**Kick-off: folding crop-spraying drone**

A contractor who sprays rice and orchards for hire wants a battery-powered, multi-rotor spraying drone. He runs a dozen machines and pays for every repair. Crews of two carry each machine on a pickup.

We plan 400 a year at a selling price near US$12,000 without batteries. We are a light-alloy machining and sheet shop with some plastics work. We don't lay up composites, our furnace is too small for large welded assemblies, and no single tool may cost more than US$25,000.

What he needs:

- Carry 40 L (40 kg) of spray liquid.
- Deliver at least 11 L/min, with drop size settable in flight between 0.07 and 0.18 mm.
- Use his existing packs: 66.6 V, 30 Ah, 400 A peak, 13.4 kg. The body is 248 x 120 mm and 216 mm deep, under a 262 mm wide cap. Run 0.17 h at 12 kW.
- Keep thrust of at least 1.7 times the full take-off weight, for gusts.
- Weigh no more than 55 kg with battery and an empty tank.
- Ready to fly, fit a 3 m square over the rotor tips. Folded, fit 1.2 x 1.2 m of pickup bed and 1.0 m of height. One person folds it without tools.
- Survive a 3 g landing with a full tank, with 0.3 of that load sideways.
- Let the tank out without tools for cleaning, yet keep a full one in at 2 g upward.
- Show the pilot in flight how much liquid is left.
- Withstand pesticide, liquid fertiliser and a daily hosing.
- Let a crew change a damaged arm or spray head in the field within an hour, with hand tools.

## Design

**What 95 kg asks of the rotors**

The brief allows 55 kg empty plus 40 kg of liquid, so I start from 95 kg, or 233 N a rotor if there are four. Power decides the layout, because the pack is given. Six rotors with 190 mm between tips could be about 0.90 m across in the 3 m square, or 3.8 m² of disc. Four of 1,220 mm give 4.68 m². Hover power goes with one over the root of the area, so six would draw about 11% more and need two more motors, controllers and hinges. Four 1,016 mm rotors would draw 20% more. I take four at 1,220 mm. The price of that choice is that losing one rotor loses the aircraft. So the flight controller fences it in, holds it below 20 m and 10 m/s, and stops all rotors when one fails. A fall from there takes √(2 x 20 / 9.81) = 2.0 s and carries it 20 m on. The crew keep people 40 m from the fence, which leaves 20 m for wind and the time to react.

My mass estimate settles at 48.4 kg empty and 88.4 kg full, which is 867 N. Ideal hover power is 867 x √(867 / (2 x 1.2 x 4.68)) = 7.6 kW. With blade and motor losses I allow 12 kW, or 180 A. A rotor then needs 11 N m at about 2,300 rpm. The bought motor is rated at 11 N m and peaks at 21, so it hovers fully loaded at its rating, with nothing spare. If it overheats in a hot-day test, a larger motor must replace it. At peak it gives 217 x 21/11 = 414 N. I size the structure for 430 N.

Tank and battery sit in line, the tank 50 mm ahead of the middle and the battery 222 mm behind it. Full, their moments nearly cancel. As the tank empties, the centre of mass moves to about 55 mm behind the middle, which the rear rotors, at 705 mm, can carry.

**Getting 2.6 m onto a pickup**

Arms that swing level along the sides would overlap by over half a metre, so they would have to fold in order and lie in two layers. Arms that drop straight down fold one at a time, each into a fork on the landing gear. Thrust also presses a drop hinge shut.

The hinge pin lies 20 mm under the tube's axis, 652 mm above the ground, and the arm reaches 643 mm to the tip of its lamp. Folded, the lamp clears a flat floor by 9 mm. This is why the arm can't grow.

Thrust makes 430 x 0.570 = 245 N m at the hinge. The faces meet up to 49 mm above the pin, so face and pin each carry about 5 kN. The pin is 8 mm hardened stainless steel in polymer bushes. The latch above carries only the arm's weight, about 400 N standing and 1.2 kN in a 3 g landing. It is a hand lever whose cross pin drops behind a catch, and two ball plungers keep it shut.

The arm is a bought carbon tube, 50 x 2 mm. At the sleeve it sees 217 N m on 3,480 mm³, or 62 MPa. The same tube in aluminium would weigh 0.49 kg instead of 0.28. Milled 6061 sleeves and sawn, milled extrusions clamp it, so a broken tube can be replaced alone.

**A frame that can be unbolted**

A moulded shell would be light, but we can't lay it up and the contractor couldn't mend it. A welded frame would have to be replaced whole. I bolt two 30 x 60 x 3 mm box rails and two end beams between four 3 mm laser-cut decks. Each arm root is bolted between an upper and a lower deck. The root's moment loads each deck with about 4.4 kN (277 N m over 63 mm). Clearance screws would slip under that, so 8 mm spring pins, driven in after the screws, take the shear.

The landing gear is 6061 tube: 30 x 2 mm skids that run up into the legs, and 20 x 1.5 mm braces. A 3 g landing puts 88.4 x 9.81 x 3 / 4 = 650 N on each leg, and 195 N sideways. Taken as a free cantilever, the leg sees about 206 N m under its saddle: 178 MPa on 1,155 mm³. Tube that is soft enough to bend yields near 55 MPa. The gear is therefore bent, welded, then solution-treated and aged to T6 as one piece, for about 240 MPa. It goes out to a heat treater, because our furnace won't hold it.

**Holding a tank that is also being weighed**

Four load cells on the rails carry the tank through two bent aluminium strips, which tells the pilot what is left. A strap or over-centre latch would pull on the cells and falsify the reading. Instead, each strip has two lugs outside the rail, and a ball-lock pin passes through a slot in each lug into a bush in the rail. The slot leaves 1.5 mm above and below the pin, so the pin touches only when the tank lifts. With pumps and guard the full tank is about 46.5 kg, so 2 g upward puts 228 N on each pin.

The tank is rotationally moulded HDPE with a 3.5 mm wall. Blow moulding would be quicker, but I don't expect its tool to fit the US$25,000 limit, and 400 a year don't need the speed. For the same reason the canopies and pump guard are vacuum-formed ASA.

**From tank to drops**

Pressure nozzles tie drop size to flow. A spinning disc sets it by speed, so one hangs under each rotor. Two bought pumps give 6.5 L/min each at 2 bar, through a two-channel meter to two discs each. At 3.25 L/min and 4,700 rpm a 95 mm disc needs 0.054 kg/s x 492 rad/s x 0.0475² m² = 0.06 N m, its motor's rating. Fine drops at 15,000 rpm need the same torque at only 1 L/min.

The disc is moulded acetal, because its 72 teeth and six vanes would be slow to mill. The rod is aluminium tube. It folds up against the arm and snaps into an acetal clip.

**Leads, assembly and service**

The battery plugs into a rear socket. Two 48 mm² copper bars share its current among the four controllers. Leads rise through each arm root, pass low over the hinge and lie in two open turns in the tube. The turns can pay out 55 mm, and folding takes up to 49. Each spray drive has its own fuse, so a wet one can't stop the others.

Its weight alone wouldn't keep the battery down in a gust. A 25 mm polypropylene strap runs over its cap to a hand buckle on each rail. It has to hold the same 2 g as the tank's pins: 13.4 x 9.81 x 2 = 263 N. The strap slopes, so each buckle takes 263 / 2 x 70 / 50 = 184 N, and I ask for 500 N. The handle leaves room for it only 44 mm ahead of the battery's middle; the guides keep the battery from tipping.

The heat-treated gear is bolted to the rails first, then come decks, roots and electronics. Arms are built on the bench and pinned in. The tank, with its pumps, goes in near the end, and the battery last, under its strap. To take the tank out, the crew pulls four pins, parts four lead plugs and the hoses at their push-in tees, and lifts. An arm comes off at its hinge pin, with the latch open, once its leads and hose are parted.

**Check against the brief**

- 40 L: met only as drawn, with 1 L to spare: the tank holds 41 L to the brim. Just 1% more mould shrinkage than planned takes 1.2 L, so its shoulder must be raised before the tool is made.
- 11 L/min: 13 by the pumps' rating; the pressure lost in hoses and valves is to be tested.
- Drops of 0.07 to 0.18 mm: missed at full flow. At 11 L/min the disc motors' rated torque allows about 5,500 rpm, or drops near 0.17 mm. Drops of 0.07 mm need about 13,000 rpm, which that torque allows only up to some 4.7 L/min in total. The drop sizes themselves are to be tested. Fine drops at full flow take 0.06 x 11 / 4.7 = 0.14 N m at 13,000 rpm, about 190 W, at each disc. The disc motors must be rated higher, to cover the seal's drag and what the drop tests show, and need housings to suit.
- His packs: the guides leave 249 x 121 mm for the 248 x 120 mm body, and the 262 mm cap hangs on them. Fit and socket must be tried with one of his.
- 0.17 h at 12 kW: 66.6 x 30 / 12,000 = 0.1665 h. That just misses it, and leaves no landing reserve. A full tank is sprayed in about 3 minutes, so sorties should be planned well short of it. The flight controller flies it back and lands it by itself while a reserve, to be set by a bench test, remains. Pack and load are given, so I ask the contractor whether 0.1665 h less that reserve will do.
- Thrust of 1.7: to be tested. The motors could give 4 x 414 / 867 = 1.9, but the pack's 400 A peak is 2.2 times the hover current. Power grows with thrust to the power of 1.5, so that allows about 1.7, with no margin. It counts on 66.6 V at 400 A; if the pack sags lower, the machine must get lighter. Pumps and discs share that current, so the flight controller stops them at full thrust, and any weight added beyond the battery strap's 33 g must be saved elsewhere. At 1.9 the rotors would draw 180 x 1.9 x √1.9 = 471 A, so the flight controller limits them to the pack's peak.
- 55 kg: met, 48.4 kg.
- 3 m square: met, 2.65 x 2.62 m.
- Folded size: met, about 0.82 x 1.02 m and 904 mm high. On the road, four loose foam holders, one strapped to each arm, are to steady the parked blades and come in the box; they aren't in the model yet.
- Folding by one person without tools: every latch is a hand lever, clip or detent; to be tested.
- 3 g landing: leg factor about 1.3; to be tested.
- Tank out without tools: met. Kept in at 2 g: the inserts in the HDPE need a pull test, at 228 x 38.5 / 16 = 550 N each, because the lugs pry on their screws. If they slip, they must be larger.
- Liquid left: read by the four cells; accuracy to be tested.
- Chemicals and hosing: anodised or painted alloy, plastics and sealed drives; to be tested.
- Field repair within an hour: to be tested. The signal lead to each arm's controller has no plug near the arm, and must be drawn out from the flight controller. So must two arms' antenna leads, from the receiver. If that takes too long, they need plugs at the root.
- Price and tool limit: not costed. Before release I need a priced parts list and tool quotes, also for the injection moulds of forks, lid, discs, bus hood and board case. Stock sections, bought drives, rotational moulding and vacuum forming help to keep price and tooling down.

One weak spot remains: the gear is one weldment, so a bent leg means a whole new gear. The contractor pays for that, so it stays open: either he agrees to it, or the legs must bolt on singly.

**Still missing from the model**

The model that follows still lacks the stronger disc motors and their housings, the tank's raised shoulder and the foam holders, and they hold up the sale. The fence, the reserve landing, the current limit and the spray cut-out are set in the flight controller before any flight.

design.py (build123d, millimetres) builds the pieces and their assembly, and ends with product, the parts list, where each made piece names the folder of its shop programs. Its other words: bodies: what moves as one, the first standing still; joins: how the copies of a body hold; joints: a tree, each at 0 in the pose drawn; stops: copies that meet at the end of a range; followers: pushed along until they touch; cables: drawn only; order: each copy with the way it comes from, and how far; show: about six seconds of the product at work; bends: pressed aside as the other moves; limbs: a latch, tab or flap that bends as part of its piece; carries: the load of its use; yearly: how many are made in a year; spec: the ratings, loads, sizes and flows of such a product; drives: what moves each axis; tools: tool points with their payload; balances: it walks, flies, swims or balances. Part 1 of 5:

FILE: design.py
"""Folding spraying quadcopter, 40 L, 2000 mm wheelbase. The nose points to +y."""
from collections import namedtuple
from functools import cache
from math import asin, atan2, cos, degrees, hypot, radians, sin, tan

from build123d import *


X, Y, Z = Vector(1, 0, 0), Vector(0, 1, 0), Vector(0, 0, 1)
SIDES = (1, -1)
UP = (Align.CENTER, Align.CENTER, Align.MIN)
PITCH = {3: 0.5, 4: 0.7, 5: 0.8, 6: 1.0, 8: 1.25, 16: 1.5, 24: 1.5, 33: 2}
CLEAR = {3: 3.4, 4: 4.5, 5: 5.5, 6: 6.6, 8: 8.4}
# A hole: its mouth, the way in, size, depth, and how it is made:
# "drill" and "ream" go through, "flat" and "seat" (bored to size) have a flat floor, "tap" and "blind ream" are blind, "tap through" is not; "lead-in" chamfers a mouth.
Bore = namedtuple("Bore", "at way d depth kind", defaults=["drill"])

# ---- Skeleton. An arm's own axes: x along the tube from the hinge, z up.
ARM_Z, ARM_ANGLE, ARM_LENGTH = 672, 37, 570
HINGE_X, HINGE_Y = 255, 362
MOTOR_CANT = 3
HEADINGS = (ARM_ANGLE, 180 - ARM_ANGLE, 180 + ARM_ANGLE, -ARM_ANGLE)  # front right, front left, rear left, rear right
SPINS = (1, -1, 1, -1)  # 1 turns counter-clockwise, seen from above
ROTOR_ANGLES = (91, 45, 123, 172)
FOLD, LATCH_LIFT, ROD_FOLD = 90, 20, 90

# ---- Centre frame
BOX_W, BOX_H, BOX_R, BOX_WALL = 30, 60, 1, 3
RAIL_X, RAIL_END = 165, 314
RAIL_IN, RAIL_OUT = RAIL_X - BOX_W / 2, RAIL_X + BOX_W / 2
FRAME_TOP, FRAME_BOTTOM = ARM_Z + BOX_H / 2, ARM_Z - BOX_H / 2
BEAM_Y, BEAM_END, BEAM_BOLT_X = 315, RAIL_IN - 0.5, (-130, -72, 72, 130)
RAIL_BOLT_Y, RAIL_PIN_Y = (272, 294), 253  # the pin takes the 2.9 kN with which a rotor's moment shears each deck
DECK_SLEEVE_L = BOX_H - 0.5  # shorter than the lowest box section, so that the bolts always clamp it
CRUSH_TUBE = {4: 6, 5: 8, 6: 10}  # the sleeve that each size of bolt clamps, through tube walls and plastic
DECK_T, DECK_EDGE, DECK_TAIL = 3.04, 286, 241
DECK_TOP, DECK_BOTTOM = FRAME_TOP + DECK_T, FRAME_BOTTOM - DECK_T
DECK_INNER = [(RAIL_IN, DECK_EDGE, 20), (RAIL_IN, DECK_TAIL, 4), (RAIL_OUT, DECK_TAIL, 4)]
UPPER_WING = [(184, 288, 20), (224, 322, 5), (208, 345, 8)]
LOWER_WING = [(RAIL_OUT + 2, 270, 6), (233, 309, 6), (198, 356, 8)]
DECK_NOSE = {"front upper": [(100, 420, 20)], "rear upper": [(100, 400, 20)],
             "front lower": [(172, 385, 20), (106, 430, 20)], "rear lower": [(102, 407, 20)]}
UPPER_WINDOW_X, LOWER_WINDOW_X, WINDOW_Y, WINDOW = 118, 84, 351, (26, 40, 6)  # cable ways
DECK_BOLTS = [(x, BEAM_Y) for x in BEAM_BOLT_X] + [(s * RAIL_X, y) for s in SIDES for y in RAIL_BOLT_Y]

# ---- Arm hinge and latch
PIN_PLAY, SPOT, LEAD_IN = 0.04, 0.5, 0.3
ROOT_W, ROOT_BACK, ROOT_ROUND, ROOT_BORE = 58, -100, 20, 38
HINGE_FACE, PIVOT_Z, PIVOT_D, ROOT_HEEL = 10, -20, 8, 11
TONGUE_W, TONGUE_R, BUSH_D, BUSH_L, BUSH_FLANGE = 32, 9, 10, 10, (15, 1)
ROOT_SLOT = (-15, 34.2, -4, 4.5)  # back, width, roof, corner
LUG_W, LUG_TOP, LATCH_Z, LATCH_REACH, LATCH_D = 16.8, 43.5, 37, 60, 6
MILL_R, SIDE_R = 8.5, 6.5  # inside corners left by the end mills
CABLE_EXIT_X, CABLE_EXIT_D = -74, 24
ROOT_SCREW_X, ROOT_ROWS = (-90, -58), {"upper": (0,), "lower": (21, -21)}
ROOT_SCREWS = {level: [(x, y) for x in ROOT_SCREW_X for y in rows] for level, rows in ROOT_ROWS.items()}
ROOT_DOWELS = {level: [(CABLE_EXIT_X, y) for y in rows] for level, rows in ROOT_ROWS.items()}
DOWEL_D, DOWEL_L, RAIL_PIN_L = 8, 12, 10  # ISO 8752 spring pins in drilled holes, driven in once the screws are in
TUBE_D, TUBE_WALL, TUBE_START, TUBE_END = 50, 2, 14, ARM_LENGTH + 45
CLAMP_BORE, SLIT_W, SLIT_SAW = 50.05, 2, 63
SLEEVE_R, SLEEVE_END, SLEEVE_LOCK_X, LOCK_LAND = 29, 66, 38, 8
HEEL_W, HEEL_END = 44, 23
EAR_W, EAR_START, EAR_Z, EAR_SCREW_Z, EAR_SCREW_X = 16, 30, -39, -33.5, (44, 59)
SLIT_END = (EAR_SCREW_X[0], 1 - (TUBE_D + SLIT_SAW) / 2)  # where the saw's axis stops
CATCH_W, CATCH_FOOT, CATCH_RAMP, CATCH_TOP = 14, 34, 50, 41
STOP_PLAY = 0.2  # lets the latch shut at any scatter: on the ground the arm hangs on the latch, in flight it lies on its stop
ROOT_FACE, ARM_LIFT = HINGE_FACE - STOP_PLAY, round(degrees(STOP_PLAY / (SLEEVE_R - PIVOT_Z)), 2)
CATCH_FACE = LATCH_REACH - (LATCH_D - PIN_PLAY) / 2  # square to the line of both pins, so the arm's weight can't lift the lever
DETENT_X, DETENT_Z, DETENT_SEAT, DETENT_GAP = 50, 36, 2.4, 0.3  # one each side: together 1.1 N m; shaking at 5 g asks 0.13
PLUNGER_L, PLUNGER_BALL, PLUNGER_STROKE = 7, 3, 0.9  # M5
SLEEVE_WINDOW, SLEEVE_WINDOW_Z = (26, 20, 7), 6  # cable way, lined with a grommet: width, height, radius
LEVER_W, LEVER_GAP, LEVER_FORK, LEVER_CHANNEL, LEVER_LOW, LEVER_HEEL = 28, 18, 16, 70, 30.5, 34
LEVER_BACK = [(-8, 43.5, 3), (28, 52, 70), (69, 45, 2), (73, 42, SIDE_R), (88, 44, 2), (88, LEVER_LOW, 2)]

# ---- Motor mount and propulsion unit, from where the rotor's axis crosses the tube's
MOUNT_IN, MOUNT_OUT, MOUNT_R = -42, 35, 28
PAD_W, PAD_LOW, PAD_TOP, NECK_W = 76, 27, 33, 30
KEEL_W, KEEL_Z, KEEL_SLIT_Y, KEEL_SCREW_Z, KEEL_SCREW_X = 32, -38, 9, -32, (-36, -5, 27)
BAND_X, BAND_W, BAND_TOP, MOUNT_LOCK_X = (-29, 19), 1.6, 10, 0
MOTOR_SCREWS = [(sx * 18, sy * 33) for sx in SIDES for sy in SIDES]
MOTOR_PILOT = (40, 1.5)  # centres the motor on its pad
BELL_R, BELL_LOW, BELL_TOP, BELL_VENTS, BELL_SEAM = 60, 42, 86, 18, 76
STATOR_D, STATOR_H, STATOR_LOW, STATOR_SLOTS = 111, 22, 49, 36
BEARING, BEARING_Z = (15, 32, 9), (36, 67)  # 6002
HUB_H, HUB_PCD, HUB_SINK, POST_R, POST_Y = 13, 31, 4.5, 6, 16
HUB_PILOT = (10, 4)  # centres the hub on the shaft's end
HUB_OUTLINE = [(0, -25, 30), (47, -13, 13), (47, 13, 13), (0, 25, 30)]
HUB_SCREWS = [(HUB_PCD / 2 * cos(radians(a)), HUB_PCD / 2 * sin(radians(a))) for a in range(45, 360, 90)]
BLADE_X, BLADE_EYE, BLADE_T, WASHER_T, WASHER_D, STRAP_T, STRAP_W, STRAP_EYE = 32, 15, 12, 1.5, 26, 4.76, 14, 14
BLADE_BORE, SPIGOT_D, SPIGOT_L, HUB_SEAT, SPIGOT_PLAY = 14, 11, (2.7, 4), 3, 0.03  # the pivot bush, in hub and strap
WAVE_GAP, WAVE_T, WEDGE_WASHER = 0.7, 0.5, 2.5
PIVOT_L = BLADE_T + 2 * WASHER_T + WAVE_GAP
BLADE_Z = BELL_TOP + HUB_H + WASHER_T + BLADE_T / 2
STRAP_Z = BELL_TOP + HUB_H + PIVOT_L
BLADE_FOLD = 180 - degrees(atan2(POST_Y, BLADE_X) + asin((BLADE_EYE + POST_R) / hypot(BLADE_X, POST_Y)))
# distance from the bolt, leading edge, chord, thickness, pitch angle
BLADE_ROWS = [(32, 13, 26, 9, 0), (52, 17, 38, 10, 5), (85, 28, 74, 9, 15), (130, 35, 96, 8, 17), (210, 35, 92, 7, 14),
              (300, 32, 80, 6, 11), (390, 28, 67, 5, 9), (470, 22, 54, 4, 8), (535, 13, 39, 3, 7), (578, -6, 16, 1.6, 6)]
BLADE_RIBS = 8
ESC_IN, ESC_OUT, ESC_W, ESC_TOP, ESC_LUG_Z, ESC_WIRE_X = -198, -62, 46, 57, (21, 29), -92
ESC_WIRE_D, ESC_WIRE_Z = 20, 30  # the leads leave a pocket in its underside
SADDLE_X, SADDLE_L, SADDLE_WALL, SADDLE_PAD, SADDLE_Z = -142, 66, 2.5, 14, (4, 20)
ESC_SCREWS = [(SADDLE_X + sx * (SADDLE_L - SADDLE_PAD) / 2, sy * 30) for sx in SIDES for sy in SIDES]
SADDLE_W, SADDLE_WINDOW = 70, (32, 12, -10)
LAMP_END, LAMP_SCREW_X, LAMP_CHIN, ANTENNA_X, ANTENNA_L = 50, 40, -40, 42.5, 118
TUBE_NOTCH, LEAD_OUT_X, LEAD_OUT_ANGLE = (8.5, 36), 40, 35  # the atomizer's lead leaves by this notch and a gland in the lamp holder
SMA = (6.35, 0.706)  # 1/4-36 UNS
CLIP_T, CLIP_R, RING_X, CLIP_X, CLIP_BOLT_Z, CLIP_NECK = 10, 28.5, 94, 242, -33, 20
RING_LEGS = [(1.5, -20), (1.5, -38), (5, -40, 2), (5, -47, 2), (3.5, -50), (CLIP_NECK / 2, -50, 2), (CLIP_NECK / 2, -20)]
RING_EYE = (33.5, 25, 7)  # leads the hose along the tube's side, past the folded disc: reach, degrees under level, radius
CLIP_THROAT = 18  # each jaw springs 2 mm over the rod, and the two keep it with 20 N; its weight asks 6
JAW_BACK, JAW_T, JAW_ROOT, JAW_TIP = 15.5, 3, -56, -87
CLIP_LEGS = [(1.5, -20), (1.5, -38), (5.5, -40, 2), (5.5, -68), (8.5, -68), (8.5, JAW_ROOT + 2, 1.5), (JAW_BACK - JAW_T, JAW_ROOT + 2, 1.5),
             (JAW_BACK - JAW_T, -72, 3), (CLIP_THROAT / 2, -77), (CLIP_THROAT / 2, -80), (13, JAW_TIP), (JAW_BACK, JAW_TIP, 1),
             (JAW_BACK, -52, 10), (CLIP_NECK / 2, -38, 6), (CLIP_NECK / 2, -20)]

# ---- Spray rod, from its pivot
ROD_X, ROD_Z = -5, -73
BRACKET_IN, BRACKET_OUT, BRACKET_T, BRACKET_SCREW_X = -46, 24, 6, (-22, 12)
CLEVIS_R, CLEVIS_W, CLEVIS_ROOF, ROD_TONGUE = 11, 26, 12, 14
CLEVIS_GAP, CHEEK_SLIT, CHEEK_ROOT, TOOTH_WASHER = ROD_TONGUE + 0.08, 1.6, KEEL_Z - BRACKET_T - 1, 0.7
EYE_L, EYE_Y, EYE_H, EYE_D = 14, -30, 16, 11
EYE_Z = KEEL_Z - EYE_H / 2
WING_L, WING_W, WING_T, WING_HUB, WING_SLOT = 51, 12, 5, 10, (14, 5)
HEAD_TOP, HEAD_AF, HEAD_LOW, HEAD_BORE, HEAD_DEPTH = -14, 37, -60, 30, 34
HEAD_FLUTE = 1.5  # over each flange screw
FLANGE_R, FLANGE_T, FLANGE_PCD = 29, 4, 51
SOCKET_R, SOCKET_LOW, SOCKET_SPIGOT, SOCKET_SCREW_Z, SOCKET_WIRE_Z = 22, -86, 3, -72, -75
SOCKET_WAY, CAP_WAY, CAP_SPIGOT, DRIVER_L = 20, 18, 2, 30
DRIVER_LOW = HEAD_LOW + HEAD_DEPTH - DRIVER_L
FLANGE_SCREWS = [(FLANGE_PCD / 2 * cos(radians(a)), FLANGE_PCD / 2 * sin(radians(a))) for a in (60, 180, 300)]
UPPER_ROD, LOWER_ROD, ROD_WALL = (25.4, -62, -273), (22, -243, -384), 1.5  # diameter, top, bottom
UPPER_ROD_WALL, ROD_SEAT, ROD_PIN, ROD_PIN_Z, ROD_DIMPLE = 2.5, LOWER_ROD[0] + 0.1, (3, 24), -258, 1.2
CAP_TOP, CAP_NECK, CAP_CONE, CAP_LOW, CAP_SCREW_Z, CAP_SEAT = -362, 14.5, (-371, -384), -388, -367, -382
HOUSING_R, HOUSING_BORE, HOUSING_LOW, HOUSING_PCD = 23, 28.4, -424, 36
FIN_GROOVES, FIN_PITCH, FIN_GAP, FIN_DEPTH = 7, 4, 2, 2
HOUSING_SCREWS = [(HOUSING_PCD / 2 * cos(radians(a)), HOUSING_PCD / 2 * sin(radians(a))) for a in (60, 180, 300)]
FEED_LOW, FEED_PORT_X, FEED_LUG_R, FEED_WAY_Z, FEED_OUT_X = -437, 30, 7.5, -433, 12
SPINNER_SCREW_Y, SPINNER_SINK, SEAL, SEAL_WASHER = 9.5, 6, (6, 11, 4), 1
DISC_TOP, DISC_RIM, DISC_R, DISC_DECK, DISC_WALL, DISC_TEETH = -438, -449, 47.5, (17, 41), 1.8, 72
DISC_HUB, DISC_HUB_LOW, DISC_VANES, SHAFT_D, SHAFT_FLAT = 5, -443, 6, 5, 2.1
DISC_PLATE_R, DISC_PLATE_T, DISC_SCREW_X, DISC_BOSS = 35, 0.76, 21, 4.6
SHAFT_END = DISC_HUB_LOW - 0.5  # the plain shaft centres the plate too
UPPER_TIES, LOWER_TIE = (-168, -240), -310

# ---- Landing gear
LEG_D, LEG_WALL, LEG_BEND, LEG_LEAN, SKID_X, LEG_Y, LEG_TOP = 30, 2, 60, 11, 329, 238, 692
SKID_PATH = [(LEG_Y, LEG_TOP), (LEG_Y, 335), (340, LEG_D / 2), (194, LEG_D / 2), (0, 143)]
BRACE_D, BRACE_WALL, BRACE_BEND, BRACE_Z, BRACE_RISE = 20, 1.5, 40, 381, 7
BRACE_PATH = [(249, 0), (142, 0), (62, 262)]
LEG_PLATE, LEG_BOLT_Y, LEG_BOLT_Z, SEAT_PLAY = (60, 52, 6), 23, 15, 0.1
LEG_SEAT_W, LEG_SEAT_DEPTH = 34, 8
FORK_H, FORK_DROOP, FORK_DRAFT, FORK_TAB, FORK_BOLT_X = 20, 3, 1, 3.5, (193, 220)
FORK_BASE, FORK_SEAT = (178, 232), BRACE_D / 2 + 0.15
FORK_TOP = BRACE_D / 2 + FORK_TAB
PRONG_Y, FORK_PAD = 27, (10, 3)  # the pads keep the folded arm from rattling
LIP_AT, LIP_D, LIP_FACE = (35, 29), 14, 25.7  # rubber lips past the tube's middle: 3 mm proud of it, they keep it with 55 N; 0.5 g asks 33
PRONG = [(45, LIP_FACE, 3.5), (27.5, LIP_FACE, 3.5), (25.2, PRONG_Y, 1), (6, PRONG_Y, 10), (-12, 17, 10), (-74, 17, 12)]
FORK_OUTLINE = [(-45, -42, 30), (45, -39, 9), *[(x, -y, r) for x, y, r in PRONG], *PRONG[::-1], (45, 39, 9), (-30, 39, 30), (-90, 28, 20)]
FORK_WALL = 3
PRONG_RIBS = [((-46, 18), (-46, 44)), ((-46, 37), (-10, 19)), ((4, 27), (20, 39))]
FORK_RIBS = [((-135, -44), (-46, -43)), ((-84, -85), (-106, 10)), ((-104, -4), (-46, -43)), ((-89, -74), (-73, -14)), ((-104, -4), (-72, 15)),
             ((-72, 14), (-84, 29)), ((-72, 16), (-46, 36))] + [[(x, s * y) for x, y in rib] for rib in PRONG_RIBS for s in SIDES]
FORK_SLOT = (-12, 48, 7)  # middle, length, height

# ---- Tank and spray system, from the tank's middle. A facet: a point on it, and the heading and rise of its normal.
TANK_Y, TANK_WALL, TANK_FLOOR, TANK_SEAT, TANK_TOP = 50, 3.5, 448, 740, 846
SHOULDER_FACETS = [((215, 0, 765), 0, 1), ((0, 208, 765), 90, 1), ((215, 170, 765), 45, 1),
                   ((214, 0, 824), 0, 45), ((0, 207, 824), 90, 45), ((214, 169, 822), 45, 45),
                   ((0, 0, TANK_TOP), 0, 90), ((215, 0, 760), 0, -55), ((0, 0, TANK_SEAT), 0, -90)]
BELLY_FACETS = [((145, 0, TANK_SEAT), 0, -3), ((0, 189, TANK_SEAT), 90, -1), ((145, 158, TANK_SEAT), 45, -3),
                ((0, 185, 568), 90, -50), ((135, 0, 560), 0, -7), ((0, 0, TANK_FLOOR), 0, -90), ((0, 0, 790), 0, 90)]
SHOULDER_R, BELLY_R, CREASE_R = 10, 14, 5
NECK_AT, NECK_R, NECK_TOP, NECK_EDGE, NECK_MOUTH, NECK_PITCH = (70, 5), 104.5, 886, 6, 88, 8
THREAD_ROOT, THREAD_CREST, THREAD_H, THREAD_LOW, THREAD_PLAY, LID_GROOVE = 4, 2.6, 3.3, 869, 1, 4.2
LID_BORE, THREAD_LAG = NECK_R + THREAD_PLAY, 0.3  # the gasket lifts the lid onto the thread's lower flank
LID_R, LID_LOW, LID_SEAT, LID_TOP, LID_WALL, LID_WELL, LID_CROWN, LID_BAR, LID_RIBS = 111, 866, 888.5, 902, 3, 876, (70, 84), 24, 6
LID_GASKET = (94, LID_BORE + 1, 3.5)  # radii and thickness; closed-cell sponge, which 150 N squeeze by 29%
OUTLET_GASKET, OUTLET_STUB = (12.2, 19, 3), 18
NECK_BEAD = (98, 9.5, 858.5)  # the ring under the lid: radius, round, height
INSERT_D, INSERT_L, INSERT_THREAD = 8, 16, 10  # M4, pressed hot into blind sockets of the wall instead of being moulded in
STRIP_X, STRIP_L, STRIP_W, STRIP_PAD, STRIP_SCREW_Y = 167, 368, 16, (32, 92), 116
STRIP_LOW = TANK_SEAT - DECK_T
LOCK_Y = [TANK_Y + s * STRIP_SCREW_Y for s in SIDES]  # a ball-lock pin keeps the tank in, in line with each strip screw
LOCK_D, LOCK_GRIP, LOCK_TIP, LOCK_HEAD, LOCK_BUTTON, LOCK_BALL, LOCK_CATCH = 6, 25, 7, (14, 12), (6, 3), 2, 0.5
LOCK_SEATS, LOCK_FLANGE, LOCK_PRESS = (12, 10), (15, 2), 0.04  # the pin's bush, in the rail's outer and inner wall
LOCK_BORE, LOCK_RELIEF, LOCK_STEP = 6.1, 7.5, 10  # the balls catch behind the step between its two bores
LOCK_LUG_W, LOCK_LUG_END, LOCK_LUG_R, LOCK_LUG_GAP, LOCK_LUG_BEND = 26, 11, 5, 8, 4
LOCK_LUG_X, LOCK_DROP = RAIL_OUT + LOCK_LUG_GAP - STRIP_X, STRIP_LOW - ARM_Z
LOCK_SLOT = (16, 9, 3)  # clear of the pin all round, so that the cells carry all the weight
VENT_D = 10
PORT_D, DRAIN_D, PUMP_Z, PUMP_OUTLET = 24, 16, 420, 32  # M24 x 1.5, M16 x 1.5
UNION_D, UNION_HEX, UNION_FACE, UNION_COLLAR, UNION_RING, O_RING_SEAT = 33, 5, 15, 3, 22, 1.6  # M33 x 2
SKIN = 2  # wall of the formed covers
GUARD_TOP, GUARD_FLOOR, GUARD_R, GUARD_ARCH, GUARD_ARCH_SLOPE = 545, 388, 14, 68, 30
GUARD_LOW, WEEP_X, WEEP_D = 340, 107, 6  # weep holes
GUARD_FACETS = [((141, 0, GUARD_TOP), 0, -4), ((0, 166, GUARD_TOP), 90, -3), ((0, 162, 470), 90, -47),
                ((141, 144, GUARD_TOP), 45, -4), ((0, 0, 600), 0, 90), ((0, 0, GUARD_LOW), 0, -90)]
GUARD_SIDE_CUT = [(162, GUARD_TOP + 30), (140, GUARD_TOP - 6, 10), (72, 503, 10), (31, 456, 10)]
GUARD_END_CUT = [(37, GUARD_TOP + 30), (26, 498, 16)]
CHANNEL_AT, CHANNEL_R, CHANNEL_TOP, CHANNEL_DRAFT, HANGER_Y = (96, 161), 12, 535, 3, 157
HANGERS = [(sx * CHANNEL_AT[0], sy * HANGER_Y) for sx in SIDES for sy in SIDES]
FIN_HOLES, FIN_HOLE_D = [(100, 128), (106, 150)], 4  # across, and down the end slopes
INSERTS = [(x, y, CHANNEL_TOP + SKIN) for x, y in HANGERS] + [(sx * STRIP_X, sy * STRIP_SCREW_Y, TANK_SEAT) for sx in SIDES for sy in SIDES]
MANIFOLD = (50, 60, GUARD_FLOOR + SKIN, TANK_FLOOR - 0.8 * OUTLET_GASKET[2])
GUARD_SCREWS, DRAIN_WAY, RADAR_WAY = [(s * 17, -22) for s in SIDES], 26, (28, 46)
METER, METER_DOWN, METER_PORT, METER_SCREW_X = (56, 50, 26), 60, 13, 18
TERRAIN_RADAR, TERRAIN_Y = (72, 50, 10), -41
TEE_Y, TEE_Z, HOSE_D, VALVE_SEAT = 182, 518, 8, 11
CELL_Y, CELL, CELL_SCREW = (207, -88), (28, 62, 30), 25
CABLE_CLAMP_Y = 30

# ---- Battery bay
BATTERY, BATTERY_Y, BATTERY_LOW, BATTERY_TOP, BATTERY_CAP = (248, 120), -222, 478, 762, 262
BATTERY_FOOT, BATTERY_SCREWS = 12, [(s * 116.5, z) for s in SIDES for z in (50, 170)]
BELT_Y, BELT, BUCKLE = -178, (25, 1.5), (8, 10, 2)  # the battery's strap, between handle and tank: width, thickness; its buckles: thickness, step, foot
BELT_TONGUE, BELT_PLAY = (3, 15, 12), 0.1  # each clip's tongue: thickness, width, length; its play on every side in the buckle's slot
GUIDE_H, GUIDE_LIP, GUIDE_PLAY, GUIDE_FLOOR, PLUG_GAP = 44, (12, 7.5), 0.5, 6, 1
GUIDE_RAMP, GUIDE_RAMP_ANGLE, GUIDE_RAMP_Y = 3, 30, 57  # with the chamfer on the battery's foot it catches 6 mm to each side
GUIDE_BOLT_Y = -140
TANK_GUIDE_T, TANK_GUIDE_END = 25, 32
GUIDE_NOSE = 152.5  # from the tank's middle; the guides' slanted ends stand 2 off its corners
SHEET_T, SHEET_R = 2.28, 2.5

# ---- Canopies and what they hide; each end is laid out with its nose toward +y
CANOPY_BACK, CANOPY_EDGE_R, CANOPY_DRAFT, CANOPY_HEM, NOTCH_PLAY = 273, 6, 3, 617, 2
CANOPY_FACETS = {
    "front": [((0, 440, 605), 90, CANOPY_DRAFT), ((110, 440, 605), 54, CANOPY_DRAFT), ((0, 432, 753), 90, 75), ((0, 0, 788), 0, 90)],
    "rear": [((0, 415, 608), 90, CANOPY_DRAFT), ((106, 415, 608), 66, CANOPY_DRAFT), ((0, 409, 734), 90, 72), ((0, 0, 758), 0, 90)]}
CANOPY_FLANKS = [((226, 340, 608), ARM_ANGLE, CANOPY_DRAFT), ((247, 312, 608), -14, CANOPY_DRAFT), ((0, 0, 590), 0, -90), ((0, 250, 608), 270, CANOPY_DRAFT)]
CANOPY_SCOOP = {"front": ((280, 340, 1046), 328, 12), "rear": ((262, 340, 1008), 298, 20)}  # centre, radius, skew
CANOPY_CHIN = (108, 200)  # between these the lower edge rises to the hem
BATTERY_NOTCH = [(BATTERY_CAP / 2 + 3, DECK_TAIL), (BATTERY_CAP / 2 + 3, DECK_EDGE, 6), (62, DECK_EDGE, 6), (62, 328, 12)]
HORN_AT, HORN_FOOT, HORN_TIP = (143, 352), (34, 720), (16, 808)
CANOPY_SCREW = {"front": (1, 147, 690), "rear": (0, 40, 655)}  # facet, x, z
STATUS_LAMP_Z, CANOPY_WASHER = 657, 1
TAB_W, TAB_FOOT, TAB_SCREW, CLINCH_HOLE = 16, 27, 21, 4.2
RADAR, RADAR_Y, RADAR_SCREW_X = (56, 18, 50), {"front": 410, "rear": 390}, 20
CAMERA, CAMERA_Z, CAMERA_LAMP_X, YOKE_W = (104, 34, 36), 598, 34, 24
CAMERA_BACK, CAMERA_BEZEL, LENS = (40, 5), (3, 1), (19, 6)  # height and face of the flange; width and depth; size and reach
CAMERA_BOLTS = [(sx * 48.5, sz * 16.5) for sx in SIDES for sz in SIDES]
YOKE_HOLE_X = [s * x for s in SIDES for x in (RADAR_SCREW_X, CANOPY_SCREW["rear"][1])]  # its screws, and the tips of the tabs'
BOARD, BOARD_Y, BOARD_DROP, BOARD_BOSS = (102, 66, 1.6), 329, 28, 6
BOARD_SCREWS = [(sx * 46.5, sy * 28.5) for sx in SIDES for sy in SIDES]
OUTLETS, OUTLET_X, OUTLET_PITCH = ("atomizer 1", "atomizer 2", "pump 1", "pump 2", "atomizer 4", "atomizer 3"), -15.5, 10.2
BOARD_PLUGS = {"supply": (-45, 0), "avionics 1": (-4, -13), "avionics 2": (-4, 14),
               **{name: (OUTLET_X, (n - 2.5) * OUTLET_PITCH) for n, name in enumerate(OUTLETS)}}
CASE, CASE_FLANGE, CASE_R, CASE_DRAFT = (112, 76, 36), (131, 84, 3.4), 6, 1  # hangs under the rear deck, which is its lid
CASE_GASKET, CASE_REBATE = (116, 80, 2), 1.4
CASE_SCREWS = [(sx * 61.5, sy * 35) for sx in SIDES for sy in SIDES]
GLAND_D, GLAND_Y, GLAND_Z, GLAND_PCD = 20, 313, 619, 11
GLAND_WAYS = {"supply": 18, "rear arm": 90, "front arm": 162, "avionics": 234, "pump": 306}
SOCKET, SOCKET_Y, SOCKET_SCREWS = (96, 30, 26), 305, [(s * 55, 293) for s in SIDES]
BUS, BUS_Y, BUS_POST_X, BUS_FEED_X, BUS_LIFT = (176, 16, 3.04), (340, 362), 80, 20, 15
HOOD, HOOD_Y, HOOD_EAR, HOOD_SCREW_X = (210, 50, 32), sum(BUS_Y) / 2, 6, 50
HOOD_SCREWS = [(s * HOOD_SCREW_X, HOOD[1] / 2 + HOOD_EAR) for s in SIDES]
PLUG_ROWS, PLUG_SLANT = ((77, 620), (91, 627)), 50  # where the power leads leave the rear deck
PILOT_PLATE, PILOT_Y, DAMPER = (100, 42), 393, (8, 8)
DAMPERS = [(sx * 44, sy * 15) for sx in SIDES for sy in SIDES]
BOXES = {"Flight controller": ((70, 40, 20), (0, PILOT_Y)), "Weighing hub": ((66, 62, 22), (0, 336)),
         "RTK unit": ((36, 40, 16), (84, 380)), "Receiver": ((36, 44, 14), (-84, 380))}
BOX_EAR, POST_H, POST_D = (5, 3), 52, 10
PILOT_PORTS, PORT_PITCH, PORT_Z = 7, 4.6, 12  # sockets in each end of the flight controller

# ---- Holes
RAIL_CROSS_Y = [e * LEG_Y + s * LEG_BOLT_Y for e in SIDES for s in SIDES] + [GUIDE_BOLT_Y]
RAIL_HOLES = ([Bore((0, s * y, BOX_H / 2), -Z, CRUSH_TUBE[6] + 0.1, BOX_H) for s in SIDES for y in RAIL_BOLT_Y]
              + [Bore((0, s * RAIL_PIN_Y, BOX_H / 2), -Z, DOWEL_D, BOX_H) for s in SIDES]
              + [Bore((BOX_W / 2, y, t * LEG_BOLT_Z), -X, CLEAR[5], BOX_W) for y in RAIL_CROSS_Y for t in SIDES]
              + [Bore((-BOX_W / 2, y, t * LEG_BOLT_Z), X, CRUSH_TUBE[5] + 0.1, BOX_WALL) for y in RAIL_CROSS_Y for t in SIDES]
              + [Bore((BOX_W / 2, y, 0), -X, d, depth, "ream") for y in LOCK_Y for d, depth in zip(LOCK_SEATS, (BOX_WALL, BOX_W))]
              + [Bore((BOX_W / 2, BELT_Y, 0), -X, 3, BOX_WALL, "tap through")]
              + [Bore((0, y, t * BOX_H / 2), -Z * t, 3, BOX_WALL, "tap through") for t in SIDES
                 for y in [CABLE_CLAMP_Y] + [cell + s * CELL_SCREW for cell in CELL_Y for s in SIDES]])
BEAM_HOLES = [Bore((x, 0, BOX_H / 2), -Z, CRUSH_TUBE[6] + 0.1, BOX_H) for x in BEAM_BOLT_X]
ROOT_HOLES = ([Bore((x, y, BOX_H / 2), -Z, 6, 12, "tap through") for x, y in ROOT_SCREWS["upper"]]
              + [Bore((x, y, -BOX_H / 2), Z, 6, 11, "tap") for x, y in ROOT_SCREWS["lower"]]
              + [Bore((x, y, BOX_H / 2), -Z, DOWEL_D, 12) for x, y in ROOT_DOWELS["upper"]]
              + [Bore((x, y, -BOX_H / 2), Z, DOWEL_D, DOWEL_L - 2, "flat") for x, y in ROOT_DOWELS["lower"]]
              + [Bore((CABLE_EXIT_X, 0, -BOX_H / 2), Z, CABLE_EXIT_D, 17),
                 Bore((0, ROOT_W / 2, PIVOT_Z), -Y, PIVOT_D, ROOT_W, "ream"), Bore((0, LUG_W / 2, LATCH_Z), -Y, LATCH_D, LUG_W, "ream")]
              + [Bore((0, s * ROOT_W / 2, PIVOT_Z), -Y * s, PIVOT_D, LEAD_IN, "lead-in") for s in SIDES])
SLEEVE_HOLES = ([Bore((0, TONGUE_W / 2, PIVOT_Z), -Y, BUSH_D, TONGUE_W, "ream"), Bore((SLEEVE_END, 0, 0), -X, CLAMP_BORE, 2 * LEAD_IN, "lead-in")]
                + [Bore((0, s * TONGUE_W / 2, PIVOT_Z), -Y * s, BUSH_D, LEAD_IN, "lead-in") for s in SIDES]
                + [hole for x in EAR_SCREW_X for hole in (
                    Bore((x, EAR_W / 2 + 5, EAR_SCREW_Z), -Y, 8, 5 + SPOT, "flat"),
                    Bore((x, EAR_W / 2, EAR_SCREW_Z), -Y, CLEAR[4], EAR_W / 2, "flat"),
                    Bore((x, 0, EAR_SCREW_Z), -Y, 4, EAR_W / 2 + 1, "tap through"))]
                + [Bore((SLEEVE_LOCK_X, s * SLEEVE_R, 0), -Y * s, 4, 4.5, "tap through") for s in SIDES]
                + [Bore((DETENT_X, s * CATCH_W / 2, DETENT_Z), -Y * s, DETENT_SEAT, 1.5, "flat") for s in SIDES])
LEVER_HOLES = ([Bore((x, LEVER_W / 2, LATCH_Z), -Y, LATCH_D, LEVER_W, "ream") for x in (0, LATCH_REACH)]
               + [Bore((x, s * LEVER_W / 2, LATCH_Z), -Y * s, LATCH_D, LEAD_IN, "lead-in") for x in (0, LATCH_REACH) for s in SIDES]
               + [Bore((DETENT_X, s * LEVER_W / 2, DETENT_Z), -Y * s, 5, (LEVER_W - LEVER_GAP) / 2, "tap through") for s in SIDES])
MOUNT_HOLES = ([Bore((x, y, PAD_TOP), -Z, CLEAR[4], PAD_TOP - PAD_LOW) for x, y in MOTOR_SCREWS]
               + [Bore((x, 0, KEEL_Z), Z, 5, 13.5, "tap through") for x in BRACKET_SCREW_X] + [Bore((MOUNT_IN, 0, 0), X, CLAMP_BORE, 2 * LEAD_IN, "lead-in")]
               + [hole for x in KEEL_SCREW_X for hole in (
                   Bore((x, KEEL_W / 2, KEEL_SCREW_Z), -Y, CLEAR[4], KEEL_W / 2 - KEEL_SLIT_Y, "flat"),
                   Bore((x, KEEL_SLIT_Y, KEEL_SCREW_Z), -Y, 4, 11, "tap"))]
               + [Bore((MOUNT_LOCK_X, s * SLEEVE_R, 0), -Y * s, 4, 4.5, "tap through") for s in SIDES])
SADDLE_HOLES = [Bore((x, y, SADDLE_Z[1]), -Z, 4, 9, "tap") for x, y in ESC_SCREWS]
STRAP_HOLES = [Bore((s * BLADE_X, 0, STRAP_T), -Z, SPIGOT_D + SPIGOT_PLAY, STRAP_T, "ream") for s in SIDES]
HUB_HOLES = ([Bore((s * BLADE_X, 0, HUB_H), -Z, *size) for s in SIDES for size in ((SPIGOT_D, HUB_SEAT, "seat"), (8, HUB_H, "tap through"))]
             + [Bore((0, 0, 0), Z, *HUB_PILOT, "blind ream"), Bore((0, 0, 0), Z, HUB_PILOT[0], LEAD_IN, "lead-in")]
             + [hole for x, y in HUB_SCREWS for hole in (Bore((x, y, HUB_H), -Z, 8, HUB_SINK, "flat"), Bore((x, y, HUB_H), -Z, CLEAR[4], HUB_H))])
CLIP_HOLES = [Bore((CLIP_NECK / 2, CLIP_BOLT_Z, CLIP_T / 2), -X, CLEAR[3], CLIP_NECK)]
BRACKET_HOLES = ([Bore((x, 0, KEEL_Z - BRACKET_T), Z, CLEAR[5], BRACKET_T) for x in BRACKET_SCREW_X]
                 + [Bore((ROD_X, -CLEVIS_W / 2, ROD_Z), Y, 6.1, CLEVIS_W), Bore((BRACKET_IN, EYE_Y, EYE_Z), X, EYE_D, EYE_L)])
WING_HOLES = [Bore((0, 0, 0), Z, 6, WING_HUB + WING_T, "tap through")]
HEAD_HOLES = ([Bore((x, y, HEAD_LOW + FLANGE_T), -Z, CLEAR[3], FLANGE_T) for x, y in FLANGE_SCREWS]
              + [Bore((0, ROD_TONGUE / 2, 0), -Y, 6.2, ROD_TONGUE), Bore((0, 0, HEAD_LOW), Z, HEAD_BORE, 2 * LEAD_IN, "lead-in")])
SOCKET_HOLES = ([Bore((x, y, SOCKET_LOW), Z, 3, FLANGE_T, "tap through") for x, y in FLANGE_SCREWS]
                + [Bore((-SOCKET_R, 0, SOCKET_SCREW_Z), X, 5, 10, "tap through"), Bore((SOCKET_R, 0, SOCKET_WIRE_Z), -X, 8, 10.5)])
UPPER_ROD_HOLES = [Bore((UPPER_ROD[0] / 2, 0, SOCKET_WIRE_Z), -X, 8, 4), Bore((-UPPER_ROD[0] / 2, 0, SOCKET_SCREW_Z), X, 5.2, ROD_DIMPLE, "flat"),
                   Bore((-UPPER_ROD[0] / 2, 0, ROD_PIN_Z), X, ROD_PIN[0], UPPER_ROD[0])]
LOWER_ROD_HOLES = [Bore((-LOWER_ROD[0] / 2, 0, CAP_SCREW_Z), X, 3.2, 3), Bore((-LOWER_ROD[0] / 2, 0, ROD_PIN_Z), X, ROD_PIN[0], LOWER_ROD[0])]
CAP_HOLES = ([Bore((-CAP_NECK, 0, CAP_SCREW_Z), X, 3, 4, "tap through")]
             + [hole for x, y in HOUSING_SCREWS for hole in (
                 Bore((x, y, CAP_CONE[0]), -Z, 6.4, CAP_CONE[0] - CAP_SEAT, "flat"), Bore((x, y, CAP_SEAT), -Z, CLEAR[3], CAP_SEAT - CAP_LOW))])
HOUSING_HOLES = [Bore((x, y, CAP_LOW), -Z, CLEAR[3], CAP_LOW - HOUSING_LOW) for x, y in HOUSING_SCREWS]
DISC_PLATE_HOLES = [Bore((0, 0, DISC_PLATE_T), -Z, SHAFT_D + 0.02, DISC_PLATE_T, "ream")]
FEED_T = HOUSING_LOW - FEED_LOW
FEED_HOLES = ([Bore((x, y, HOUSING_LOW), -Z, 3, FEED_T, "tap through") for x, y in HOUSING_SCREWS]
              + [hole for s in SIDES for hole in (
                  Bore((0, s * SPINNER_SCREW_Y, HOUSING_LOW), -Z, CLEAR[3], FEED_T), Bore((0, s * SPINNER_SCREW_Y, FEED_LOW), Z, 6.2, SPINNER_SINK, "flat"))]
              + [Bore((0, 0, HOUSING_LOW), -Z, SEAL[0] + 1, FEED_T), Bore((0, 0, HOUSING_LOW), -Z, SEAL[1], SEAL[2], "flat"),
                 Bore((FEED_PORT_X, 0, HOUSING_LOW), -Z, 6, 7.5, "tap"), Bore((FEED_OUT_X, 0, FEED_LOW), Z, 4, 6, "flat"),
                 Bore((FEED_PORT_X + FEED_LUG_R, 0, FEED_WAY_Z), -X, 3.3, FEED_PORT_X + FEED_LUG_R - FEED_OUT_X, "flat"),
                 Bore((FEED_PORT_X + FEED_LUG_R, 0, FEED_WAY_Z), -X, 4, 5.5, "tap")])
LEG_SADDLE_HOLES = [Bore((0, s * LEG_BOLT_Y, t * LEG_BOLT_Z), X, CLEAR[5], LEG_PLATE[2]) for s in SIDES for t in SIDES]
GUIDE_T = RAIL_IN - BATTERY[0] / 2 - GUIDE_PLAY
GUIDE_HOLES, TANK_GUIDE_HOLES = (
    [Bore((x, y, t * LEG_BOLT_Z), X, *size) for y in rows for t in SIDES for size in ((10.5, thick - GUIDE_FLOOR, "flat"), (CRUSH_TUBE[5] + 0.1, thick))]
    for x, rows, thick in ((-GUIDE_T, [y - BATTERY_Y for y in RAIL_CROSS_Y if y < 0], GUIDE_T), (-TANK_GUIDE_T / 2, (LEG_BOLT_Y, -LEG_BOLT_Y), TANK_GUIDE_T)))
TANK_GUIDE_START = TANK_Y + GUIDE_NOSE + TANK_GUIDE_T / 2 - LEG_Y
MANIFOLD_HOLES = ([Bore((s * MANIFOLD[0] / 2, 0, PUMP_Z), -X * s, PORT_D, 15, "tap") for s in SIDES]
                  + [Bore((MANIFOLD[0] / 2, 0, PUMP_Z), -X, PORT_D - PITCH[PORT_D], MANIFOLD[0] - 15, "flat"),
                     Bore((0, 0, MANIFOLD[3]), -Z, PORT_D, 14, "tap"), Bore((0, 0, MANIFOLD[2]), Z, DRAIN_D, 18, "tap")]
                  + [Bore((x, y, MANIFOLD[2]), Z, 4, 11, "tap") for x, y in GUARD_SCREWS])
POST_HOLES = [Bore((0, 0, 0), Z, 4, 8, "tap"), Bore((0, 0, POST_H), -Z, 4, 8, "tap")]


# ======================================================================== Features that many pieces share
def toward(heading, rise=0):
    return Vector(cos(radians(heading)) * cos(radians(rise)), sin(radians(heading)) * cos(radians(rise)), sin(radians(rise)))


def both(half):
    """A whole outline from its right half."""
    return half + [(-p[0], *p[1:]) for p in half[::-1] if p[0]]


def outline(points):
    """A closed sketch through (x, y) or (x, y, corner radius)."""
    if sum(a[0] * b[1] - a[1] * b[0] for a, b in zip(points, points[1:] + points[:1])) < 0:
        points = points[::-1]
    with BuildSketch() as sketch:
        Polygon(*[p[:2] for p in points], align=None)
        for x, y, radius in (p for p in points if len(p) == 3):
            fillet(sketch.vertices().sort_by_distance((x, y, 0))[0], radius)
    return sketch.sketch


def prism(shape, axis, start, end, mode=Mode.ADD):
    """Extrudes a sketch or an outline: (y, z) along "x", (x, z) along "y", (x, y) along "z"."""
    plane, way = {"x": (Plane.YZ.offset(start), X), "y": (Plane.XZ.offset(-start), Y), "z": (Plane.XY.offset(start), Z)}[axis]
    return extrude(plane * (outline(shape) if isinstance(shape, list) else shape), end - start, dir=way, mode=mode)


def turned(profile, mode=Mode.ADD):
    """Revolves (radius, z) about z."""
    return revolve(Plane.XZ * outline(profile), Axis.Z, mode=mode)


def rod(start, way, d, length, mode=Mode.ADD):
    with Locations(Plane(start, z_dir=way)):
        Cylinder(d / 2, length, align=UP, mode=mode)


def block(xs, ys, zs, mode=Mode.ADD):
    with Locations((sum(xs) / 2, sum(ys) / 2, sum(zs) / 2)):
        Box(abs(xs[1] - xs[0]), abs(ys[1] - ys[0]), abs(zs[1] - zs[0]), mode=mode)


def span(width, middle=0):
    return middle - width / 2, middle + width / 2


def oblong(xs, ys, radius=0):
    return [(x, y, radius) if radius else (x, y) for x, y in ((xs[0], ys[0]), (xs[1], ys[0]), (xs[1], ys[1]), (xs[0], ys[1]))]


def tap_drill(d):
    return round(d - PITCH[d] + 0.01, 1)


def ream_drill(d):
    return round(d - 0.2, 1)

def cut_holes(holes):
    for hole in holes:
        if hole.kind == "lead-in":
            with Locations(Plane(hole.at, z_dir=hole.way)):
                Cone(hole.d / 2 + hole.depth, hole.d / 2 - hole.depth, 2 * hole.depth, align=UP, mode=Mode.SUBTRACT)
        else:
            rod(hole.at, hole.way, hole.d, hole.depth, Mode.SUBTRACT)
        if hole.kind == "tap":
            rod(hole.at, hole.way, tap_drill(hole.d), hole.depth + 3 * PITCH[hole.d], Mode.SUBTRACT)
        if hole.kind == "blind ream":
            rod(hole.at, hole.way, ream_drill(hole.d), hole.depth + 1, Mode.SUBTRACT)


def faceted(facets, inset, ends=(1,)):
    """The body behind all facets, mirrored left to right, and with ends=SIDES fore and aft."""
    with BuildPart() as body:
        Box(2000, 2000, 2000)
        for (x, y, z), heading, rise in facets:
            n = toward(heading, rise)
            for sx in SIDES if abs(n.X) > 1e-6 else (1,):
                for sy in ends if abs(n.Y) > 1e-6 else (1,):
                    split(bisect_by=Plane((sx * x, sy * y, z), z_dir=(sx * n.X, sy * n.Y, n.Z)).offset(-inset), keep=Keep.BOTTOM)
    return body.part


def rounded(facets, radius, inset):
    with BuildPart() as body:
        add(faceted(facets, radius, SIDES))
        offset(amount=radius - inset, kind=Kind.ARC)
    return body.part


def bent_tube(points, d, wall, radius):
    with BuildPart() as tube:
        with BuildLine() as path:
            FilletPolyline(*points, radius=radius)
        with BuildSketch(Plane(points[0], z_dir=Vector(points[1]) - Vector(points[0]))):
            Circle(d / 2)
            Circle(d / 2 - wall, mode=Mode.SUBTRACT)
        sweep(path=path.wire())
    return tube.part


def ring(inner, outer, height, low=0):
    with BuildPart() as part:
        turned(oblong((inner, outer), (low, low + height)))
    return part.part


def from_arm(x, y):
    """A point of the front right arm's plan, in the frame's plan."""
    p = Vector(HINGE_X, HINGE_Y) + toward(ARM_ANGLE) * x + toward(ARM_ANGLE + 90) * y
    return p.X, p.Y


def leg_x(z):
    return SKID_X - (z - LEG_D / 2) * tan(radians(LEG_LEAN))


# ======================================================================== Centre frame
def box_section():
    with BuildSketch() as section:
        RectangleRounded(BOX_W, BOX_H, BOX_R)
        Rectangle(BOX_W - 2 * BOX_WALL, BOX_H - 2 * BOX_WALL, mode=Mode.SUBTRACT)
    return section.sketch


def make_side_rail():
    """Mitred to lie behind the arm roots; turned over, it serves the other side."""
    with BuildPart() as rail:
        prism(box_section(), "y", *span(2 * (RAIL_END + BOX_W)))
        for end in SIDES:
            split(bisect_by=Plane((0, end * RAIL_END, 0), z_dir=toward(end * ARM_ANGLE)), keep=Keep.BOTTOM)
        cut_holes(RAIL_HOLES)
    return rail.part


def make_end_beam():
    with BuildPart() as beam:
        prism(box_section(), "x", -BEAM_END, BEAM_END)
        cut_holes(BEAM_HOLES)
    return beam.part


def canopy_spot(end, x, z, facet=0):
    """A place on a canopy's outer face: z points out of it, y up along it."""
    point, heading, rise = CANOPY_FACETS[end][facet]
    n = toward(heading, rise)
    y = point[1] - (n.X * (abs(x) - point[0]) + n.Z * (z - point[2])) / n.Y
    n = toward(heading if x >= 0 else 180 - heading, rise)
    return Plane((x, y, z), x_dir=Z.cross(n), z_dir=n)


def canopy_screws(end):
    facet, x, z = CANOPY_SCREW[end]
    return [canopy_spot(end, s * x, z, facet) for s in SIDES]


def tab_height(end):
    return (canopy_screws(end)[0].offset(-SKIN).origin.Z - FRAME_BOTTOM) / cos(radians(CANOPY_DRAFT))


def tab_places(end):
    """Where the heel of each canopy tab stands on the lower deck; x points outward."""
    return [Plane(p.offset(-SKIN).origin - p.y_dir * tab_height(end), x_dir=(p.z_dir.X, p.z_dir.Y, 0), z_dir=Z).location for p in canopy_screws(end)]


def box_screws(name):
    (length, _, _), (x, y) = BOXES[name]
    return [(x + s * (length / 2 + BOX_EAR[0]), y) for s in SIDES]


def deck_holes(which):
    end, level = which.split()
    taps = []
    if level == "lower":
        taps += [(*tuple((place * Pos(-TAB_SCREW, 0)).position)[:2], 3) for place in tab_places(end)]
    if which == "rear lower":
        taps += [(x, BOARD_Y + y, 3) for x, y in CASE_SCREWS]
    if which == "rear upper":
        taps += [(x, y, 3) for x, y in SOCKET_SCREWS] + [(x, HOOD_Y + y, 3) for x, y in HOOD_SCREWS]
    if which == "front upper":
        taps += [(x, PILOT_Y + y, 3) for x, y in DAMPERS] + [(x, y, 3) for name in list(BOXES)[1:] for x, y in box_screws(name)]
    return ([Bore((x, y, DECK_T), -Z, d, DECK_T, "tap through") for x, y, d in taps]
            + [Bore((x, y, DECK_T), -Z, DOWEL_D, DECK_T) for x, y in both([from_arm(*p) for p in ROOT_DOWELS[level]] + [(RAIL_X, RAIL_PIN_Y)])])


def deck(which):
    """A gusset plate that ties both rails, an end beam and two arm roots together."""
    end, level = which.split()
    upper = level == "upper"
    root_screws = [from_arm(*p) for p in ROOT_SCREWS[level]]
    with BuildPart() as plate:
        with BuildSketch():
            add(outline(both(DECK_INNER + (UPPER_WING if upper else LOWER_WING) + DECK_NOSE[which])))
            with Locations(*DECK_BOLTS, *both(root_screws)):
                Circle(CLEAR[6] / 2, mode=Mode.SUBTRACT)
            with Locations(*both([(UPPER_WINDOW_X if upper else LOWER_WINDOW_X, WINDOW_Y)])):
                RectangleRounded(*WINDOW, mode=Mode.SUBTRACT)
            if not upper:
                with Locations(*both([from_arm(CABLE_EXIT_X, 0)])):
                    Circle(CABLE_EXIT_D / 2 + 1, mode=Mode.SUBTRACT)
                with Locations(*both([(RADAR_SCREW_X, RADAR_Y[end])])):
                    Circle(CLEAR[4] / 2, mode=Mode.SUBTRACT)
            if which == "front upper":
                with Locations(*both([HORN_AT])):
                    Circle(CLEAR[4] / 2, mode=Mode.SUBTRACT)
            if which == "rear upper":
                with Locations(*both([(BUS_POST_X, y) for y in BUS_Y])):
                    Circle(CLEAR[5] / 2, mode=Mode.SUBTRACT)
        extrude(amount=DECK_T)
        cut_holes(deck_holes(which))
    return plate.part


def make_front_upper_deck():
    return deck("front upper")


def make_front_lower_deck():
    return deck("front lower")


def make_rear_upper_deck():
    return deck("rear upper")


def make_rear_lower_deck():
    return deck("rear lower")


def make_battery_guide():
    """A track for the battery, with a lead-in both ways; turned over, it serves the other side. Its slanted nose centres the tank's rear corner."""
    inner, (lip, wall), nose = BATTERY[1] / 2 + GUIDE_PLAY, GUIDE_LIP, TANK_Y - GUIDE_NOSE - BATTERY_Y
    end = inner + wall
    with BuildPart() as guide:
        prism([(0, -end), (0, nose), (-GUIDE_T, nose - GUIDE_T), (-GUIDE_T, end), (-GUIDE_T - lip, end), (-GUIDE_T - lip, -end)], "z", *span(GUIDE_H))
        mouth = [(inner, GUIDE_H / 2 - 6), (inner + 2, GUIDE_H / 2)]
        prism(both([(y, -z) for y, z in mouth[::-1]] + mouth), "x", -GUIDE_T - lip, -GUIDE_T, Mode.SUBTRACT)
        for side in SIDES:
            with BuildSketch(Plane((-GUIDE_T - 1, 0, side * GUIDE_H / 2), x_dir=Y, z_dir=-Z * side)):
                SlotCenterToCenter(2 * GUIDE_RAMP_Y, 2 * (GUIDE_RAMP + 1))
            extrude(amount=2 * GUIDE_RAMP, taper=GUIDE_RAMP_ANGLE, mode=Mode.SUBTRACT)
        cut_holes(GUIDE_HOLES)
    return guide.part


def make_tank_guide():
    """Centres the tank's front corner."""
    with BuildPart() as guide:
        block(span(TANK_GUIDE_T), (TANK_GUIDE_START - TANK_GUIDE_T, TANK_GUIDE_END), span(GUIDE_H))
        split(bisect_by=Plane((0, TANK_GUIDE_START, 0), z_dir=toward(45)))
        cut_holes(TANK_GUIDE_HOLES)
    return guide.part


# ======================================================================== Landing gear
def skid_points():
    """In the skid's own plane, from the height of its feet."""
    half = [(y, (z - LEG_D / 2) / cos(radians(LEG_LEAN))) for y, z in SKID_PATH]
    return [(0, y, z) for y, z in both(half)]


def skid_holes():
    inward = toward(180, LEG_LEAN)
    height = (BRACE_Z - LEG_D / 2) / cos(radians(LEG_LEAN))
    return [Bore(tuple(Vector(0, s * LEG_Y, height) + inward * (LEG_D / 2 + 3)), -inward, BRACE_D, 12, "flat") for s in SIDES]


def make_skid():
    with BuildPart() as skid:
        add(bent_tube(skid_points(), LEG_D, LEG_WALL, LEG_BEND))
        cut_holes(skid_holes())
    return skid.part


def brace_points():
    return [(x, y, 0) for x, y in both(BRACE_PATH)]


def brace_holes():
    up = toward(90, 90 - BRACE_RISE - FORK_DROOP)
    return [Bore(tuple(Vector(s * x, 0, 0) + up * BRACE_D / 2), -up, CRUSH_TUBE[4] + 0.1, BRACE_D) for s in SIDES for x in FORK_BOLT_X]


def make_cross_brace():
    with BuildPart() as brace:
        add(bent_tube(brace_points(), BRACE_D, BRACE_WALL, BRACE_BEND))
        cut_holes(brace_holes())
    return brace.part


def leg_seat():
    """How far the leg's axis, and the lands beside its seat, stand off the rail."""
    centre = leg_x(ARM_Z) - RAIL_OUT
    return centre, centre - LEG_D / 2 + LEG_SEAT_DEPTH


def make_leg_saddle():
    """Lies on the rail's outer face at x = 0; the leg is welded into its slanted seat, along both lands and round the lower edge.
    The seams (1850 mm3) are stronger than the tube (1155 mm3), which is bent soft; the welded gear is solution-treated and aged to T6 as one."""
    width, height, t = LEG_PLATE
    (centre, crest), slope = leg_seat(), tan(radians(LEG_LEAN))
    with BuildPart() as saddle:
        prism(oblong(span(width), span(height), 5), "x", 0, t)
        prism([(t, -height / 2), (crest + slope * height / 2, -height / 2), (crest - slope * height / 2, height / 2), (t, height / 2)], "y", *span(LEG_SEAT_W))
        along = toward(180, 90 - LEG_LEAN)
        rod(Vector(centre, 0, 0) - along * height, along, LEG_D + SEAT_PLAY, 2 * height, Mode.SUBTRACT)
        cut_holes(LEG_SADDLE_HOLES)
    return saddle.part


def fork_plan(points):
    """From the arm's plan to the fork's, whose x axis is the brace."""
    return [(from_arm(x, y)[0], from_arm(x, y)[1] - LEG_Y, *r) for x, y, *r in points]


def fork_lips():
    return fork_plan([(LIP_AT[0], s * LIP_AT[1]) for s in SIDES])


def fork_slot(side, reach=32):
    """The slot through one prong, opening outward."""
    middle, length, height = FORK_SLOT
    x, y = fork_plan([(middle, side * 12)])[0]
    with BuildPart() as slot:
        with BuildSketch(Plane((x, y, FORK_TOP - FORK_H / 2), x_dir=toward(ARM_ANGLE), z_dir=toward(ARM_ANGLE + side * 90))):
            SlotOverall(length, height)
        extrude(amount=reach, taper=-FORK_DRAFT)
    return slot.part


def fork_jaw(reach=1):
    """The gap that takes the brace, opening away from the prongs."""
    left, right = FORK_BASE
    far = [tuple(Vector(p) - toward(ARM_ANGLE) * reach)[:2] for p in ((right, -FORK_SEAT), (left, -FORK_SEAT), (left, FORK_SEAT))]
    with BuildPart() as jaw:
        prism([(left, FORK_SEAT), (right, FORK_SEAT), (right, -FORK_SEAT), *far], "z", *span(2 * FORK_TOP))
        for side in SIDES:
            split(bisect_by=Plane((0, 0, side * FORK_SEAT), z_dir=toward(90, side * (90 - FORK_DRAFT))), keep=Keep.BOTTOM)
    return jaw.part


def fork_holes(side):
    return [Bore((side * x, 0, FORK_TOP), -Z, CRUSH_TUBE[4] + 0.1, 2 * FORK_TOP) for x in FORK_BOLT_X]


@cache
def fork_moulding():
    """Takes the folded arm between its trussed prongs, and the folded rod in its throat. Each tip has a socket for a rubber lip."""
    left, right, back = FORK_BASE[0] + 5, FORK_BASE[1] - 5, FORK_SEAT + FORK_WALL
    with BuildPart() as fork:
        plan = outline([(x, FORK_SEAT, 4) for x in FORK_BASE] + fork_plan(FORK_OUTLINE))
        with BuildSketch(mode=Mode.PRIVATE) as windows:
            add(plan)
            offset(amount=-FORK_WALL)
            with Locations(*fork_lips()):
                Circle(LIP_D / 2 + FORK_WALL - SPOT, mode=Mode.SUBTRACT)
            for start, end in ([Vector(p) for p in fork_plan(rib)] for rib in FORK_RIBS):
                with Locations(Plane((start + end) / 2, x_dir=end - start, z_dir=Z)):
                    Rectangle((end - start).length, FORK_WALL, mode=Mode.SUBTRACT)
        prism(plan, "z", FORK_TOP - FORK_H, FORK_TOP)
        for window in windows.faces().filter_by(lambda face: face.area > 2 * FORK_WALL ** 2):
            prism(window, "z", FORK_TOP - FORK_H, FORK_TOP, Mode.SUBTRACT)
        draft([f for f in fork.faces() if abs(f.normal_at().Z) < 0.01], Plane((0, 0, FORK_TOP), z_dir=-Z), FORK_DRAFT)
        with BuildSketch(Plane.XY.offset(FORK_TOP - FORK_H)):
            with Locations(*fork_lips()):
                Circle(LIP_D / 2)
        extrude(amount=FORK_H, taper=FORK_DRAFT, mode=Mode.SUBTRACT)
        with BuildSketch(Plane.XY.offset(FORK_TOP)):
            add(outline([(left, back), (left, -BRACE_D / 2, 4), (right, -BRACE_D / 2, 4), (right, back)]))
        extrude(amount=-2 * FORK_TOP, taper=FORK_DRAFT)
        add([fork_jaw(), fork_slot(1), fork_slot(-1)], mode=Mode.SUBTRACT)
    return fork.part


def make_right_fork():
    with BuildPart() as fork:
        add(fork_moulding())
        cut_holes(fork_holes(1))
    return fork.part


def make_left_fork():
    with BuildPart() as fork:
        add(make_right_fork())
        mirror(about=Plane.YZ, mode=Mode.REPLACE)
    return fork.part


# ======================================================================== Arm hinge
def root_section():
    with BuildSketch() as section:
        add(outline(both([(ROOT_W / 2, -BOX_H / 2, 1), (ROOT_W / 2, BOX_H / 2, ROOT_ROUND), (LUG_W / 2, BOX_H / 2), (LUG_W / 2, LUG_TOP + 1)])))
        Circle(ROOT_BORE / 2, mode=Mode.SUBTRACT)
    return section.sketch
